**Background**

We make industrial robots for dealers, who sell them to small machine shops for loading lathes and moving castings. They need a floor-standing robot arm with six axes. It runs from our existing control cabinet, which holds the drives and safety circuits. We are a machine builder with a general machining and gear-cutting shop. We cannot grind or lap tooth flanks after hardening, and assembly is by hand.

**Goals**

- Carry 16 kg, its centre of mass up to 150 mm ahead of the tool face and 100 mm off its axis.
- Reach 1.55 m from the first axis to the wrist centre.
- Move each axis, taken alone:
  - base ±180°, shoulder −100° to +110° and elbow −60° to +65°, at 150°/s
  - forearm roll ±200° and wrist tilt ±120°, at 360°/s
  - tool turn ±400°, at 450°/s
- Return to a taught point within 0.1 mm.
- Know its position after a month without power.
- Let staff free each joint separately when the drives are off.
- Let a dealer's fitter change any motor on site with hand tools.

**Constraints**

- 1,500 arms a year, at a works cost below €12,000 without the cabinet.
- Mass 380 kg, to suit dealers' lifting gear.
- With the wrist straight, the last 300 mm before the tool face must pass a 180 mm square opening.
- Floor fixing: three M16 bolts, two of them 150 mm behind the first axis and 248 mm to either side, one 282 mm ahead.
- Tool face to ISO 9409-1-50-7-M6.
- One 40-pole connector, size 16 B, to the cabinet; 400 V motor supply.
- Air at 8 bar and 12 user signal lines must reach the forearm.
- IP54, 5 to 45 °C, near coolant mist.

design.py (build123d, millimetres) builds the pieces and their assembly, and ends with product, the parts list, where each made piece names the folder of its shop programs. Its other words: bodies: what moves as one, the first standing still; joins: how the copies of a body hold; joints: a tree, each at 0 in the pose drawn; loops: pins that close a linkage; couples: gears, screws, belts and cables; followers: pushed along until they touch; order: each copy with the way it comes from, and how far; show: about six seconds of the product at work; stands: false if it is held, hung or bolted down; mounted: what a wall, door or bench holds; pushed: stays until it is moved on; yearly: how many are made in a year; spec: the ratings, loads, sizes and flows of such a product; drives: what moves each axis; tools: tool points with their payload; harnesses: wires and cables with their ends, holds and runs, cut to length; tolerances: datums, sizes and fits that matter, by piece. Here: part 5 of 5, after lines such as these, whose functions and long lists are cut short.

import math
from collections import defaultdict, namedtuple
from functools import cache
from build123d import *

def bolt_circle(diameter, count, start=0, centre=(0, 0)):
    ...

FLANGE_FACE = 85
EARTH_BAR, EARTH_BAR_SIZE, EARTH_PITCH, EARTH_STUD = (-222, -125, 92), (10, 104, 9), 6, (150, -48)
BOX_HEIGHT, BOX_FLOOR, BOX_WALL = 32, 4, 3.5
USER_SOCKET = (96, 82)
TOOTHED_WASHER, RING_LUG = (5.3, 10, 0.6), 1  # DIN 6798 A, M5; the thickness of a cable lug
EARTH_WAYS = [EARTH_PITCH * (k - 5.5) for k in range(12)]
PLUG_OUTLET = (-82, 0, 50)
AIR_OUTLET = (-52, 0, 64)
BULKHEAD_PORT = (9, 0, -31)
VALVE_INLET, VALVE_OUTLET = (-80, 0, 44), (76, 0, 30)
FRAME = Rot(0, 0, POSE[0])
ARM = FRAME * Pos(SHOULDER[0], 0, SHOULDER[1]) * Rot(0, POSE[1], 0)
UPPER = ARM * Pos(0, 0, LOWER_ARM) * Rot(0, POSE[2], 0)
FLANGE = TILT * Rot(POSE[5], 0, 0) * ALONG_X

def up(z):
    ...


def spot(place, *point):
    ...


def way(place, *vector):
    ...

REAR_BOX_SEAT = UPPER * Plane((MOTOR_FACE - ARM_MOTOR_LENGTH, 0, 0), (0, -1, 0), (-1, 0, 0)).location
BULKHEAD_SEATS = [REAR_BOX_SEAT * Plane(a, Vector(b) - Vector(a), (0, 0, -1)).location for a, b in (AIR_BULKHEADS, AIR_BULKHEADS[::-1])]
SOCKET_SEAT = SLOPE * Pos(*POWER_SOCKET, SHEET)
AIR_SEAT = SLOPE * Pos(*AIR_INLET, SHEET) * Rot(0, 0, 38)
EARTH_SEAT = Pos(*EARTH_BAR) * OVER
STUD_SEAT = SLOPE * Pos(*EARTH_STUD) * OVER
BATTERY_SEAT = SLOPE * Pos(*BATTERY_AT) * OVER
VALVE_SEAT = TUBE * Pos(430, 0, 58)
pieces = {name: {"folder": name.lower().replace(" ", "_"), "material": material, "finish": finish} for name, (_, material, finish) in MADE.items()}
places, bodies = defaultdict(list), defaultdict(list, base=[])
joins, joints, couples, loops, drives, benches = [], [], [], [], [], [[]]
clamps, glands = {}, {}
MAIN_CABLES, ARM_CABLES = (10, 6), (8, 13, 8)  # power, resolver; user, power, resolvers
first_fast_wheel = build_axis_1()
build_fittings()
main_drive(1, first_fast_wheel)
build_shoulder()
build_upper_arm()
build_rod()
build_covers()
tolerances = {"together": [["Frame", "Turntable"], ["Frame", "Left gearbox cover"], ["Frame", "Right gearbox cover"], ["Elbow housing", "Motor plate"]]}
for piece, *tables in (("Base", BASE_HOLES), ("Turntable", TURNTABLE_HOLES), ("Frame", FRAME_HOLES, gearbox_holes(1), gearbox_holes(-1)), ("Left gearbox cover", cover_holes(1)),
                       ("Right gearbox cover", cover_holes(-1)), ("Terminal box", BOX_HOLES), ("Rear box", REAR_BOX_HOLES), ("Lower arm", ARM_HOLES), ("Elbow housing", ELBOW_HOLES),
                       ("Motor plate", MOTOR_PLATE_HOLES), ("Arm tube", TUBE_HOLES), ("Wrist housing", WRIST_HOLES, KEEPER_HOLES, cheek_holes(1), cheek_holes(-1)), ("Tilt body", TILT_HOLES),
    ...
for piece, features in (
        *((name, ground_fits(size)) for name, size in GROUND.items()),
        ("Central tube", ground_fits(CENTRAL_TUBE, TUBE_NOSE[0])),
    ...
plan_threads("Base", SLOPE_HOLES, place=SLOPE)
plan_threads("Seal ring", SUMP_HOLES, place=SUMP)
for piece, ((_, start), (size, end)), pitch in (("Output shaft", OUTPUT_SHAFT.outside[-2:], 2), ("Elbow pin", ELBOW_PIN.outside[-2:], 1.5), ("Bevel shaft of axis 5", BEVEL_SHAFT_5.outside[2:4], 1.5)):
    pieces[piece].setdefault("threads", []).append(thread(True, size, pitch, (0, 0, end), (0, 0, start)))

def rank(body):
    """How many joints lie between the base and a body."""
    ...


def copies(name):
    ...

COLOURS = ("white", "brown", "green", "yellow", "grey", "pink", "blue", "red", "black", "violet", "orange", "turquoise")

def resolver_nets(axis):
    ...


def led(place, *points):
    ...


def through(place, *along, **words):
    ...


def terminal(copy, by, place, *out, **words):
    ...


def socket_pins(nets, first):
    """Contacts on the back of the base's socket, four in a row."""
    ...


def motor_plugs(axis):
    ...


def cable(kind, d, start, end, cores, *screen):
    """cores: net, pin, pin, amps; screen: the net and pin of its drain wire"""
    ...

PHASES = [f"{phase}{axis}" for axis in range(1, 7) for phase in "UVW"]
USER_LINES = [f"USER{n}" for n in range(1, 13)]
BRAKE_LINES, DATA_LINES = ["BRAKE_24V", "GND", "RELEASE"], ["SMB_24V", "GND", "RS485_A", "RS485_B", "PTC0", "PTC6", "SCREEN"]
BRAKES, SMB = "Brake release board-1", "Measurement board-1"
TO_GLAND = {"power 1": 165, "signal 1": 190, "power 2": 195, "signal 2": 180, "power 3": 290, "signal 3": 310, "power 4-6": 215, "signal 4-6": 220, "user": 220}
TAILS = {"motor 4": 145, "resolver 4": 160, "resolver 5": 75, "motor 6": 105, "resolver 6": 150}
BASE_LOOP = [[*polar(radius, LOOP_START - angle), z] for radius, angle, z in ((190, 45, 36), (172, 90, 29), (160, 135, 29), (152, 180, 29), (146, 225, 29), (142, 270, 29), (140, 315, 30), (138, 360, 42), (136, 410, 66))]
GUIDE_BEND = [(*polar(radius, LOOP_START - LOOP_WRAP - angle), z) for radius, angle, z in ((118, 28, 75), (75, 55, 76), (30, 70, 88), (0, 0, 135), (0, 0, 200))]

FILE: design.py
def manipulator_harness():
    ways = EARTH_SEAT * Pos(-EARTH_BAR_SIZE[0] / 2, 0, EARTH_BAR_SIZE[2] / 2)
    ends = {"power pins": socket_pins(PHASES, 22), "user pins": socket_pins(USER_LINES, 10),
            "frame contact": terminal("Power socket-1", "ferrule", SOCKET_SEAT * Pos(39.5, 0, -10), 0, 0, -1),
            "earth": terminal("Earth bar-1", "ferrule", ways, -1, 0, 0, pins={str(n): spot(ways, 0, y, 0) for n, y in enumerate(EARTH_WAYS, 1)}),
            "plate stud": terminal("Toothed washer 5.3x10x0.6-3", "ring M5", STUD_SEAT * up(TOOTHED_WASHER[2]), 0, 1, 0, row=way(STUD_SEAT)),
            "power strip": through(Pos(-250, -34, 40), 0.7, 0.7, 0, by="strip"),
            "air in": terminal("Air elbow-1", "fitting", AIR_SEAT * up(-14), 0, 0, -1), "air out": terminal("Air bulkhead-1", "fitting", BULKHEAD_SEATS[0] * up(19)),
            **{f"{name} {group}": {"board": board, "ref": ref, "fitted_in_place": True} for name, board in (("brakes", BRAKES), ("feedback", SMB)) for group, ref in (("1-3", "J2"), ("4-6", "J3"))}}
    holds = {**clamps, "tower tie": through(FRAME * Pos(-232, 183, 366), 1, 0, 0, tie="Frame-1"), "left tie": through(FRAME * Pos(-232, 168, 378), 1, 0.3, 0, tie="Frame-1"),
             "right tie": through(FRAME * Pos(-276, -93, 395), 1, 0, 0, tie="Frame-1"), "elbow": through(UPPER * Pos(-70, 5, 41), 1, 0, 0, tie="Elbow housing-1")}
    runs = [["power strip", 120, "power pins"], ["power strip", 135, "earth"], ["earth", 145, "frame contact"], ["earth", 150, "plate stud"], ["power strip", 170, "brakes 1-3"], ["power strip", 160, "brakes 4-6"],
            ["base clamp", 157, "power strip"], ["base clamp", 300, "user pins"], ["base clamp", 180, "feedback 1-3"], ["base clamp", 180, "feedback 4-6"], ["base clamp", 235, "air in"],
            {"via": ["base clamp", 1250, *BASE_LOOP, "guide clamp"], "cover": "braid"}, {"via": ["guide clamp", 520, *led(FRAME, *GUIDE_BEND), "frame clamp"], "cover": "braid"},
            ["frame clamp", 390, *led(FRAME, (-28, 30, 445), (-88, 74, 432), (-127, 108, 400), (-142, 150, 384), (-180, 183, 370)), "tower tie"],
            ["frame clamp", 540, *led(FRAME, (-45, 8, 442), (-130, 7, 410), (-215, 7, 390), (-258, 20, 388), (-284, 48, 372), (-290, 100, 370)), "left tie"],
            ["frame clamp", 590, *led(FRAME, (-45, -7, 450), (-130, -8, 430), (-215, 2, 412), (-275, 16, 408), (-322, 4, 400), (-342, -45, 396), (-318, -90, 397)), "right tie"],
            ["frame clamp", 640, *led(FRAME, (30, 22, 462), (95, 46, 530)), *led(ARM, (50, 36, 10), (62, 30, 140), (34, 36, 260)), "arm clamp"],
            ["arm clamp", 460, *led(ARM, (50, 20, 500), (40, 8, 630)), "elbow"], ["elbow", 220, "air out"]]
    cables = [{"kind": "black PU hose 8x6", "d": 8, "from": "air in", "to": "air out"}]
    wires = [["PE", f"{end}.1", f"earth.{n}", "1.5 mm2 green-yellow"] for end, n in (("plate stud", 11), ("frame contact", 12))]
    for axis in range(1, 7):
        ends.update(motor_plugs(axis))
    groups = [(str(n), "1-3", [n], tie, 4.6, 0.6, MAIN_CABLES) for n, tie in ((1, "tower tie"), (2, "left tie"), (3, "right tie"))]
    for box, group, axes, tie, amps, brake_amps, (power_d, signal_d) in [*groups, ("4-6", "4-6", [4, 5, 6], "elbow", 1.4, 0.3, ARM_CABLES[1:])]:
        power, signal, power_cores, signal_cores = f"power {box}", f"signal {box}", [], []
        for name in (power, signal):
            copy, place, body = glands[name]
            holds[f"{name} gland"], ends[name] = through(place * up(15), by=copy), through(place * up(-6), by="strip", body=body)
            plugs = [f"{'motor' if name == power else 'resolver'} {n}" for n in axes]
            runs += [[tie, TO_GLAND[name], f"{name} gland", 21, name], *([name, TAILS.get(plug, 100), plug] for plug in plugs)]
        for n in axes:
            k = (n - 1) % 3
            lines = [*((f"{phase}{n}", f"power pins.{phase}{n}", "black 600 V", amps) for phase in "UVW"), ("PE", f"earth.{n}", "green-yellow", 0),
                     (f"BRAKE{n}", f"brakes {group}.{k + 1}", "red", brake_amps), ("GND", f"brakes {group}.{k + 4}", "blue", brake_amps)]
            for pin, (net, source, colour, load) in enumerate(lines, 1):
                core = 6 * (n - 1) + pin
                wires += [[net, source, f"power strip.{core}", f"0.75 mm2 {colour}", load], [net, f"{power}.{core}", f"motor {n}.{pin}", f"0.75 mm2 {colour}", load]]
                power_cores.append((net, core, core, load))
            for pin, net in enumerate(resolver_nets(n), 1):
                wires.append([net, f"{signal}.{8 * k + pin}", f"resolver {n}.{pin}", f"0.14 mm2 {COLOURS[(8 * k * (n > 3) + pin - 1) % 12]}", 0.03])
                signal_cores.append((net, 8 * k + pin, 8 * k + pin, 0.03))
        first = axes[0]
        wires.append(["PE", f"earth.{6 + first}", f"power strip.{36 + first}", "0.75 mm2 green-yellow"])
        cables += [cable(f"{len(power_cores)}x0.75 screened robot cable, 600 V", power_d, "power strip", power, power_cores, ("PE", 36 + first)),
                   cable(f"{len(signal_cores)}x0.14 screened robot cable in twisted pairs", signal_d, f"feedback {group}", signal, signal_cores, ("SCREEN", 25 + (first - 1) % 3))]
    copy, place, body = glands["user"]
    socket = REAR_BOX_SEAT * Pos(*USER_SOCKET, BOX_FLOOR)
    holds["user gland"], ends["user"] = through(place * up(15), by=copy), through(place * up(-6), by="strip", body=body)
    ends["user socket"] = terminal("User socket-1", "solder", socket, pins={net: spot(socket, *p, 0) for net, p in zip(USER_LINES, bolt_circle(11, 12))})
    runs += [["elbow", TO_GLAND["user"], "user gland", 21, "user"], {"via": ["user", 130, *led(REAR_BOX_SEAT, (20, 84, 24), (56, 98, 22), (86, 88, 26)), "user socket"], "cover": "sleeve"}]
    cables.append(cable("12x0.14 screened robot cable", ARM_CABLES[0], "user pins", "user", [(net, net, net, 0.25) for net in USER_LINES]))
    wires += [[net, f"user.{net}", f"user socket.{net}", f"0.14 mm2 {colour}", 0.25] for net, colour in zip(USER_LINES, COLOURS)]
    return {"name": "Manipulator", "after": "Connector plate gasket-1", "ends": ends, "holds": holds, "runs": runs, "wires": wires, "cables": cables}


def link(name, a, b, via, **load):
    return {"name": name, "ends": {"a": a, "b": b}, "runs": [["a", *via, "b"]], **load}


def board_wires(source, pins, plug, nets, size, amps):
    return [[net, f"{source}.{pin}", f"{plug}.{k}", f"{size} {colour}", amps] for k, (net, pin, colour) in enumerate(zip(nets, pins, ("red", "blue", *COLOURS)), 1)]


def board_plug(board, ref):
    return {"board": board, "ref": ref, "keyed": "colour of the housing"}


def board_harness():
    ends = {"brake pins": socket_pins(BRAKE_LINES, 0), "data pins": socket_pins(DATA_LINES, 3), "brakes": board_plug(BRAKES, "J1"), "data": board_plug(SMB, "J1")}
    runs = [{"via": ["brake pins", 115, "brakes"], "cover": "twisted"}, {"via": ["data pins", 130, "data"], "cover": "twisted"}, ["brakes", 240, "data"]]
    wires = [*board_wires("brake pins", BRAKE_LINES, "brakes", BRAKE_LINES, "0.5 mm2", 2.7), *board_wires("data pins", DATA_LINES, "data", DATA_LINES, "0.25 mm2", 0.2),
             ["WATCH", f"brakes.{len(BRAKE_LINES) + 1}", f"data.{len(DATA_LINES) + 1}", "0.25 mm2 violet", 0.001]]
    return {"name": "Board supplies", "after": "Air elbow-1", "ends": ends, "runs": runs, "wires": wires}


def battery_harness():
    ends = {"cells": terminal("Battery-1", "lead", BATTERY_SEAT * up(19), row=way(BATTERY_SEAT, 1, 0, 0), pitch=3), "board": board_plug(SMB, "J4")}
    return {"name": "Battery leads", "after": "Air elbow-1", "ends": ends, "runs": [{"via": ["cells", 55, "board"], "cover": "twisted"}], "wires": board_wires("cells", (1, 2), "board", ["BATTERY", "GND"], "0.25 mm2", 0.1)}


def hose(name, kind, d, a, b, *via, **words):
    return link(name, a, b, via, cables=[{"kind": kind, "d": d, "from": "a", "to": "b"}], **words)


def outside(x, y, d):
    return {"by": "open", "at": [x, y, d / 2 + 2], "out": [-0.3, 1, 0.15]}


FEED_NIPPLE, TOOL_NIPPLE = (terminal(f"Air nipple-{n}", "fitting", place * up(18)) for n, place in enumerate(places["Air nipple"], 1))
harnesses = [
    manipulator_harness(),
    board_harness(),
    battery_harness(),
    hose("Floor cable", "grey PUR hybrid servo cable, power cores and twisted signal pairs screened apart", 22, terminal("Power socket-1", "heavy-duty", SOCKET_SEAT * Pos(*PLUG_OUTLET), -1, 0, 0, drawn="Power plug-1"), outside(-452, -290, 22), 280, [-490, -104, 36], [-502, -170, 24]),
    hose("Air supply", "yellow PU hose 12x8", 13, terminal("Air elbow-1", "fitting", AIR_SEAT * Pos(*AIR_OUTLET), -1, 0, 0), outside(-426, -290, 13), 475, [-442, 80, 66], [-450, -20, 24], [-448, -140, 15]),
    hose("Air link", "PU hose 6x4", 6, *(terminal(f"Air bulkhead-{n}", "fitting", at * Pos(*BULKHEAD_PORT), 1, 0, 0) for n, at in enumerate(BULKHEAD_SEATS, 1)), 150, after="@connector plate"),
    hose("Air feed", "black PU hose 8x6", 8, terminal("Air bulkhead-2", "fitting", BULKHEAD_SEATS[1] * up(19)), FEED_NIPPLE, 335, *led(UPPER, (-110, 80, 218), (-15, 96, 212))),
    hose("Tool air", "white PU hose 8x6", 8, TOOL_NIPPLE, terminal("Valve block-1", "fitting", VALVE_SEAT * Pos(*VALVE_INLET), -1, 0, 0), 520, *led(UPPER, (60, 36, 290), (140, 110, 262), (240, 130, 190))),  # it leaves on top, midway in the range of axis 4
]

if __name__ == "__main__":
    assembly = Compound(children=[
        *copies("Base"),  # Base
        *copies("Turntable"),  # Turntable
        *copies("Frame"),  # Frame
        *copies("Left gearbox cover"),  # Left gearbox cover
        *copies("Right gearbox cover"),  # Right gearbox cover
        *copies("Terminal box"),  # Terminal box
        *copies("Rear box"),  # Rear box
        *copies("Lower arm"),  # Lower arm
        *copies("Crank"),  # Crank
        *copies("Parallel rod"),  # Parallel rod
        *copies("Elbow housing"),  # Elbow housing
        *copies("Motor plate"),  # Motor plate
        *copies("Arm tube"),  # Arm tube
        *copies("Wrist housing"),  # Wrist housing
        *copies("Wrist cover"),  # Wrist cover
        *copies("Tilt body"),  # Tilt body
        *copies("Main pinion"),  # Main pinion
        *copies("Fast gear"),  # Fast gear
        *copies("Slow gear"),  # Slow gear
        *copies("Output gear"),  # Output gear
        *copies("Fast shaft"),  # Fast shaft
        *copies("Slow shaft"),  # Slow shaft
        *copies("Output shaft"),  # Output shaft
        *copies("Fast shaft of axis 1"),  # Fast shaft of axis 1
        *copies("Slow shaft of axis 1"),  # Slow shaft of axis 1
        *copies("Fixed gear"),  # Fixed gear
        *copies("Hub pilot"),  # Hub pilot
        *copies("Seal ring"),  # Seal ring
        *copies("Seal sleeve"),  # Seal sleeve
        *copies("Central tube"),  # Central tube
        *copies("Guide tube"),  # Guide tube
        *copies("Guide arm"),  # Guide arm
        *copies("Glide liner"),  # Glide liner
        *copies("Elbow pin"),  # Elbow pin
        *copies("Rod pin"),  # Rod pin
        *copies("Tail pin"),  # Tail pin
        *copies("Pin cap"),  # Pin cap
        *copies("Rod spacer"),  # Rod spacer
        *copies("Rear stop pin"),  # Rear stop pin
        *copies("Front stop pin"),  # Front stop pin
        *copies("Reel flange"),  # Reel flange
        *copies("Cable guard"),  # Cable guard
        *copies("Pinion of axis 4"),  # Pinion of axis 4
        *copies("Pinion of axis 5"),  # Pinion of axis 5
        *copies("Pinion of axis 6"),  # Pinion of axis 6

        *copies("Layshaft"),  # Layshaft
        *copies("Lay gear"),  # Lay gear
        *copies("Tube gear"),  # Tube gear
        *copies("Shaft gear of axis 5"),  # Shaft gear of axis 5
        *copies("Shaft gear of axis 6"),  # Shaft gear of axis 6
        *copies("Drive tube"),  # Drive tube
        *copies("Drive shaft"),  # Drive shaft
        *copies("Bevel shaft of axis 5"),  # Bevel shaft of axis 5
        *copies("Bevel shaft of axis 6"),  # Bevel shaft of axis 6
        *copies("Crown shaft of axis 5"),  # Crown shaft of axis 5
        *copies("Crown shaft of axis 6"),  # Crown shaft of axis 6
        *copies("Idler bevel shaft"),  # Idler bevel shaft
        *copies("Flange bevel gear"),  # Flange bevel gear
        *copies("Cheek gear"),  # Cheek gear
        *copies("Tilt gear"),  # Tilt gear
        *copies("Idler gear"),  # Idler gear
        *copies("Trunnion"),  # Trunnion
        *copies("Guide ring"),  # Guide ring
        *copies("Input spacer"),  # Input spacer
        *copies("Flange spacer"),  # Flange spacer
        *copies("Keeper ring"),  # Keeper ring
        *copies("Bottom plate"),  # Bottom plate
        *copies("Bearing sleeve"),  # Bearing sleeve
        *copies("Tool flange"),  # Tool flange
        *copies("Connector plate"),  # Connector plate
        *copies("Blanking plate"),  # Blanking plate
        *copies("Brake button lid"),  # Brake button lid
        *copies("Terminal box lid"),  # Terminal box lid
        *copies("Rear box lid"),  # Rear box lid
        *copies("Buffer strap"),  # Buffer strap
        *copies("Box bracket"),  # Box bracket
        *copies("Buffer"),  # Buffer
        *copies("Terminal box gasket"),  # Terminal box gasket
        *copies("Rear box gasket"),  # Rear box gasket
        *copies("Connector plate gasket"),  # Connector plate gasket
        *copies("Brake keypad"),  # Brake keypad
        *copies("Measurement board"),  # Measurement board
        *copies("Brake release board"),  # Brake release board
        *copies("Shaft seal 80x100x10"),  # Shaft seal 80x100x10
        *copies("Bearing NJ205 outer ring"),  # Bearing NJ205 outer ring
        *copies("Bearing NJ205 inner ring"),  # Bearing NJ205 inner ring
        *copies("Bearing NJ202 outer ring"),  # Bearing NJ202 outer ring
        *copies("Bearing NJ202 inner ring"),  # Bearing NJ202 inner ring
        *copies("Key 6x6x12"),  # Key 6x6x12
        *copies("Bearing NJ2206 outer ring"),  # Bearing NJ2206 outer ring
        *copies("Bearing NJ2206 inner ring"),  # Bearing NJ2206 inner ring
        *copies("Key 8x7x20"),  # Key 8x7x20
        *copies("Dowel 8x20"),  # Dowel 8x20
        *copies("O-ring 295x3"),  # O-ring 295x3
        *copies("Cap screw M10x30, thread lock"),  # Cap screw M10x30, thread lock
        *copies("Drain plug"),  # Drain plug
        *copies("Taper plug"),  # Taper plug
        *copies("Main bearing outer ring"),  # Main bearing outer ring
        *copies("Main bearing inner ring"),  # Main bearing inner ring
        *copies("Shaft seal 210x240x13"),  # Shaft seal 210x240x13
        *copies("Cap screw M10x60, thread lock"),  # Cap screw M10x60, thread lock
        *copies("O-ring 200x2"),  # O-ring 200x2
        *copies("Button screw M8x12, painted"),  # Button screw M8x12, painted
        *copies("Harness clamp 34"),  # Harness clamp 34
        *copies("Button screw M6x20, painted"),  # Button screw M6x20, painted
        *copies("Earth bar"),  # Earth bar
        *copies("Toothed washer 5.3x10x0.6"),  # Toothed washer 5.3x10x0.6
        *copies("Cap screw M5x20"),  # Cap screw M5x20
        *copies("Cap screw M10x80, thread lock"),  # Cap screw M10x80, thread lock
        *copies("Button screw M6x10, thread lock"),  # Button screw M6x10, thread lock
        *copies("Dog screw M8x16, thread lock"),  # Dog screw M8x16, thread lock
        *copies("Grommet"),  # Grommet
        *copies("Pull dowel 8x50"),  # Pull dowel 8x50
        *copies("Button screw M8x12, thread lock"),  # Button screw M8x12, thread lock
        *copies("Counterweight buffer"),  # Counterweight buffer
        *copies("Clinch nut M5"),  # Clinch nut M5
        *copies("Button screw M6x12, thread lock"),  # Button screw M6x12, thread lock
        *copies("Cap screw M5x12"),  # Cap screw M5x12
        *copies("Junction box"),  # Junction box
        *copies("Cap screw M5x16"),  # Cap screw M5x16
        *copies("O-ring 110x2"),  # O-ring 110x2
        *copies("Main motor"),  # Main motor
        *copies("Main motor rotor"),  # Main motor rotor
        *copies("Main motor brake"),  # Main motor brake
        *copies("Main motor resolver"),  # Main motor resolver
        *copies("Key 5x5x12"),  # Key 5x5x12
        *copies("Cap screw M8x22, thread lock"),  # Cap screw M8x22, thread lock
        *copies("Cable gland for 10 mm"),  # Cable gland for 10 mm
        *copies("Cable gland for 6 mm"),  # Cable gland for 6 mm
        *copies("Shaft seal 130x150x12"),  # Shaft seal 130x150x12
        *copies("Bearing 32918 outer ring"),  # Bearing 32918 outer ring
        *copies("Bearing 32918 inner ring"),  # Bearing 32918 inner ring
        *copies("Key 14x9x32"),  # Key 14x9x32
        *copies("Cap screw M8x25, painted"),  # Cap screw M8x25, painted
        *copies("Bearing 32012 outer ring"),  # Bearing 32012 outer ring
        *copies("Bearing 32012 inner ring"),  # Bearing 32012 inner ring
        *copies("Lock nut KM12"),  # Lock nut KM12
        *copies("Level plug"),  # Level plug
        *copies("Sealing ring 16.2x20x1.5"),  # Sealing ring 16.2x20x1.5
        *copies("Breather plug"),  # Breather plug
        *copies("Harness clamp 23"),  # Harness clamp 23
        *copies("Bearing 61824 outer ring"),  # Bearing 61824 outer ring
        *copies("Bearing 61824 inner ring"),  # Bearing 61824 inner ring
        *copies("Pull dowel 10x24"),  # Pull dowel 10x24
        *copies("Cap screw M10x40, painted"),  # Cap screw M10x40, painted
        *copies("End cap 42"),  # End cap 42
        *copies("End cap 135"),  # End cap 135
        *copies("Cap screw M10x65, painted"),  # Cap screw M10x65, painted
        *copies("Bearing 32005 outer ring"),  # Bearing 32005 outer ring
        *copies("Bearing 32005 inner ring"),  # Bearing 32005 inner ring
        *copies("Shaft seal 40x55x7"),  # Shaft seal 40x55x7
        *copies("Shim ring 20.1x30x0.5"),  # Shim ring 20.1x30x0.5
        *copies("End washer 8.4x26x4"),  # End washer 8.4x26x4
        *copies("Cap screw M8x20, thread lock"),  # Cap screw M8x20, thread lock
        *copies("End cap 50"),  # End cap 50
        *copies("Dowel 6x12"),  # Dowel 6x12
        *copies("Shim ring 30.1x35x0.5"),  # Shim ring 30.1x35x0.5
        *copies("Bearing 71906 outer ring"),  # Bearing 71906 outer ring
        *copies("Bearing 71906 inner ring"),  # Bearing 71906 inner ring
        *copies("Lock nut KM6"),  # Lock nut KM6
        *copies("Needle bearing HK1210"),  # Needle bearing HK1210
        *copies("Thrust washer 12.1x20x1"),  # Thrust washer 12.1x20x1
        *copies("Bearing 61801 outer ring"),  # Bearing 61801 outer ring
        *copies("Bearing 61801 inner ring"),  # Bearing 61801 inner ring
        *copies("Cap screw M4x12"),  # Cap screw M4x12
        *copies("Bearing 30203 outer ring"),  # Bearing 30203 outer ring
        *copies("Bearing 30203 inner ring"),  # Bearing 30203 inner ring
        *copies("Spacer ring 17.1x23x4.5"),  # Spacer ring 17.1x23x4.5
        *copies("Shim ring 17.1x24x0.5"),  # Shim ring 17.1x24x0.5
        *copies("Key 4x4x10"),  # Key 4x4x10
        *copies("Shaft seal 65x75x5"),  # Shaft seal 65x75x5
        *copies("Bearing 71813 outer ring"),  # Bearing 71813 outer ring
        *copies("Bearing 71813 inner ring"),  # Bearing 71813 inner ring
        *copies("Shim ring 65.1x71x0.5"),  # Shim ring 65.1x71x0.5
        *copies("Cap screw M6x35, thread lock"),  # Cap screw M6x35, thread lock
        *copies("End washer 5.3x22x3"),  # End washer 5.3x22x3
        *copies("Button screw M5x12"),  # Button screw M5x12
        *copies("Cap screw M4x20"),  # Cap screw M4x20
        *copies("Cap screw M4x12, painted"),  # Cap screw M4x12, painted
        *copies("Bearing 71819 outer ring"),  # Bearing 71819 outer ring
        *copies("Bearing 71819 inner ring"),  # Bearing 71819 inner ring
        *copies("Shaft seal 100x120x12"),  # Shaft seal 100x120x12
        *copies("Bearing 71817 outer ring"),  # Bearing 71817 outer ring
        *copies("Bearing 71817 inner ring"),  # Bearing 71817 inner ring
        *copies("Shim ring 85.1x92x0.5"),  # Shim ring 85.1x92x0.5
        *copies("Bearing 6000 outer ring"),  # Bearing 6000 outer ring
        *copies("Bearing 6000 inner ring"),  # Bearing 6000 inner ring
        *copies("Wave spring washer"),  # Wave spring washer
        *copies("Bearing 608 outer ring"),  # Bearing 608 outer ring
        *copies("Bearing 608 inner ring"),  # Bearing 608 inner ring
        *copies("Shaft seal 35x50x7"),  # Shaft seal 35x50x7
        *copies("Cap screw M6x25, thread lock"),  # Cap screw M6x25, thread lock
        *copies("Bearing 61907 outer ring"),  # Bearing 61907 outer ring
        *copies("Bearing 61907 inner ring"),  # Bearing 61907 inner ring
        *copies("Shaft seal 17x26x6"),  # Shaft seal 17x26x6
        *copies("Thrust washer 17.1x32x1.5"),  # Thrust washer 17.1x32x1.5
        *copies("Bearing 6003 outer ring"),  # Bearing 6003 outer ring
        *copies("Bearing 6003 inner ring"),  # Bearing 6003 inner ring
        *copies("Dowel 6x16"),  # Dowel 6x16
        *copies("Cap screw M6x20, painted"),  # Cap screw M6x20, painted
        *copies("O-ring 60x1.5"),  # O-ring 60x1.5
        *copies("Wrist motor"),  # Wrist motor
        *copies("Wrist motor rotor"),  # Wrist motor rotor
        *copies("Wrist motor brake"),  # Wrist motor brake
        *copies("Wrist motor resolver"),  # Wrist motor resolver
        *copies("Cap screw M5x16, painted"),  # Cap screw M5x16, painted
        *copies("Cable gland for 8 mm"),  # Cable gland for 8 mm
        *copies("Cable gland for 13 mm"),  # Cable gland for 13 mm
        *copies("User socket"),  # User socket
        *copies("Air bulkhead"),  # Air bulkhead
        *copies("Cap screw M8x30, painted"),  # Cap screw M8x30, painted
        *copies("Valve block"),  # Valve block
        *copies("Cap screw M6x16, thread lock"),  # Cap screw M6x16, thread lock
        *copies("Air nipple"),  # Air nipple
        *copies("Shaft seal 30x47x7"),  # Shaft seal 30x47x7
        *copies("Bearing 32006 outer ring"),  # Bearing 32006 outer ring
        *copies("Bearing 32006 inner ring"),  # Bearing 32006 inner ring
        *copies("End cap 62"),  # End cap 62
        *copies("Circlip 62x2"),  # Circlip 62x2
        *copies("Bearing 22206 outer ring"),  # Bearing 22206 outer ring
        *copies("Bearing 22206 inner ring"),  # Bearing 22206 inner ring
        *copies("Shaft seal 40x62x7"),  # Shaft seal 40x62x7
        *copies("Shaft seal 40x52x4"),  # Shaft seal 40x52x4
        *copies("Cap screw M10x20, thread lock"),  # Cap screw M10x20, thread lock
        *copies("Clinch nut M4"),  # Clinch nut M4
        *copies("Standoff"),  # Standoff
        *copies("Cap screw M3x6"),  # Cap screw M3x6
        *copies("Battery"),  # Battery
        *copies("Power socket"),  # Power socket
        *copies("Power plug"),  # Power plug
        *copies("Cap screw M4x10"),  # Cap screw M4x10
        *copies("Button screw M4x8"),  # Button screw M4x8
        *copies("Button screw M4x10"),  # Button screw M4x10
        *copies("Nut M5"),  # Nut M5
        *copies("Air elbow"),  # Air elbow
        *copies("Thin nut M16x1"),  # Thin nut M16x1
        *copies("Button screw M5x10"),  # Button screw M5x10
        *copies("Button screw M4x10, painted"),  # Button screw M4x10, painted
    ])

CYCLE = (((0, -30, -12, 30, 40, 0), 1.1), ((-85, -38, -30, 82, 95, 200), 1.5), ((-85, -14, -52, 82, 82, 200), 0.9), ((-85, -38, -30, 130, 140, 400), 1.1), ((0, 0, 0, 0, 0, 0), 1.8))
product = {
    "name": "Six-axis industrial robot arm, 16 kg",
    "yearly": 1500,
    "pieces": pieces,
    "bodies": bodies,
    "joins": joins,
    "joints": sorted(joints, key=lambda j: (not j["name"].startswith("axis"), rank(j["moves"]))),
    "loops": loops,
    "couples": couples,
    "followers": [{"joint": "stop pin", "between": ["Front stop pin-1", "Base-1"], "pushed": True}],
    "drives": drives,
    "tools": [{"on": "Tool flange-1", "at": spot(FLANGE, 0, 0, FLANGE_FACE), "payload_kg": 16}],
    "harnesses": harnesses,
    "tolerances": tolerances,
    "order": benches[0],
    "show": [{"move": {f"axis {n}": angle for n, angle in enumerate(angles, 1)}, "seconds": seconds} for angles, seconds in CYCLE],
    "stands": False,
    "mounted": ["Base-1"],
    "spec": {"grams": 380000, "volts": 400, "ip": 54, "celsius": [5, 45], "mates": [["Tool flange-1", "PCD 50"]],
             "flows": [{"of": "air", "bar": 8, **{end: spot(at, 0, 0, 12) for end, at in zip(("in", "out"), places["Air nipple"])}, "bore": 5}]},
}
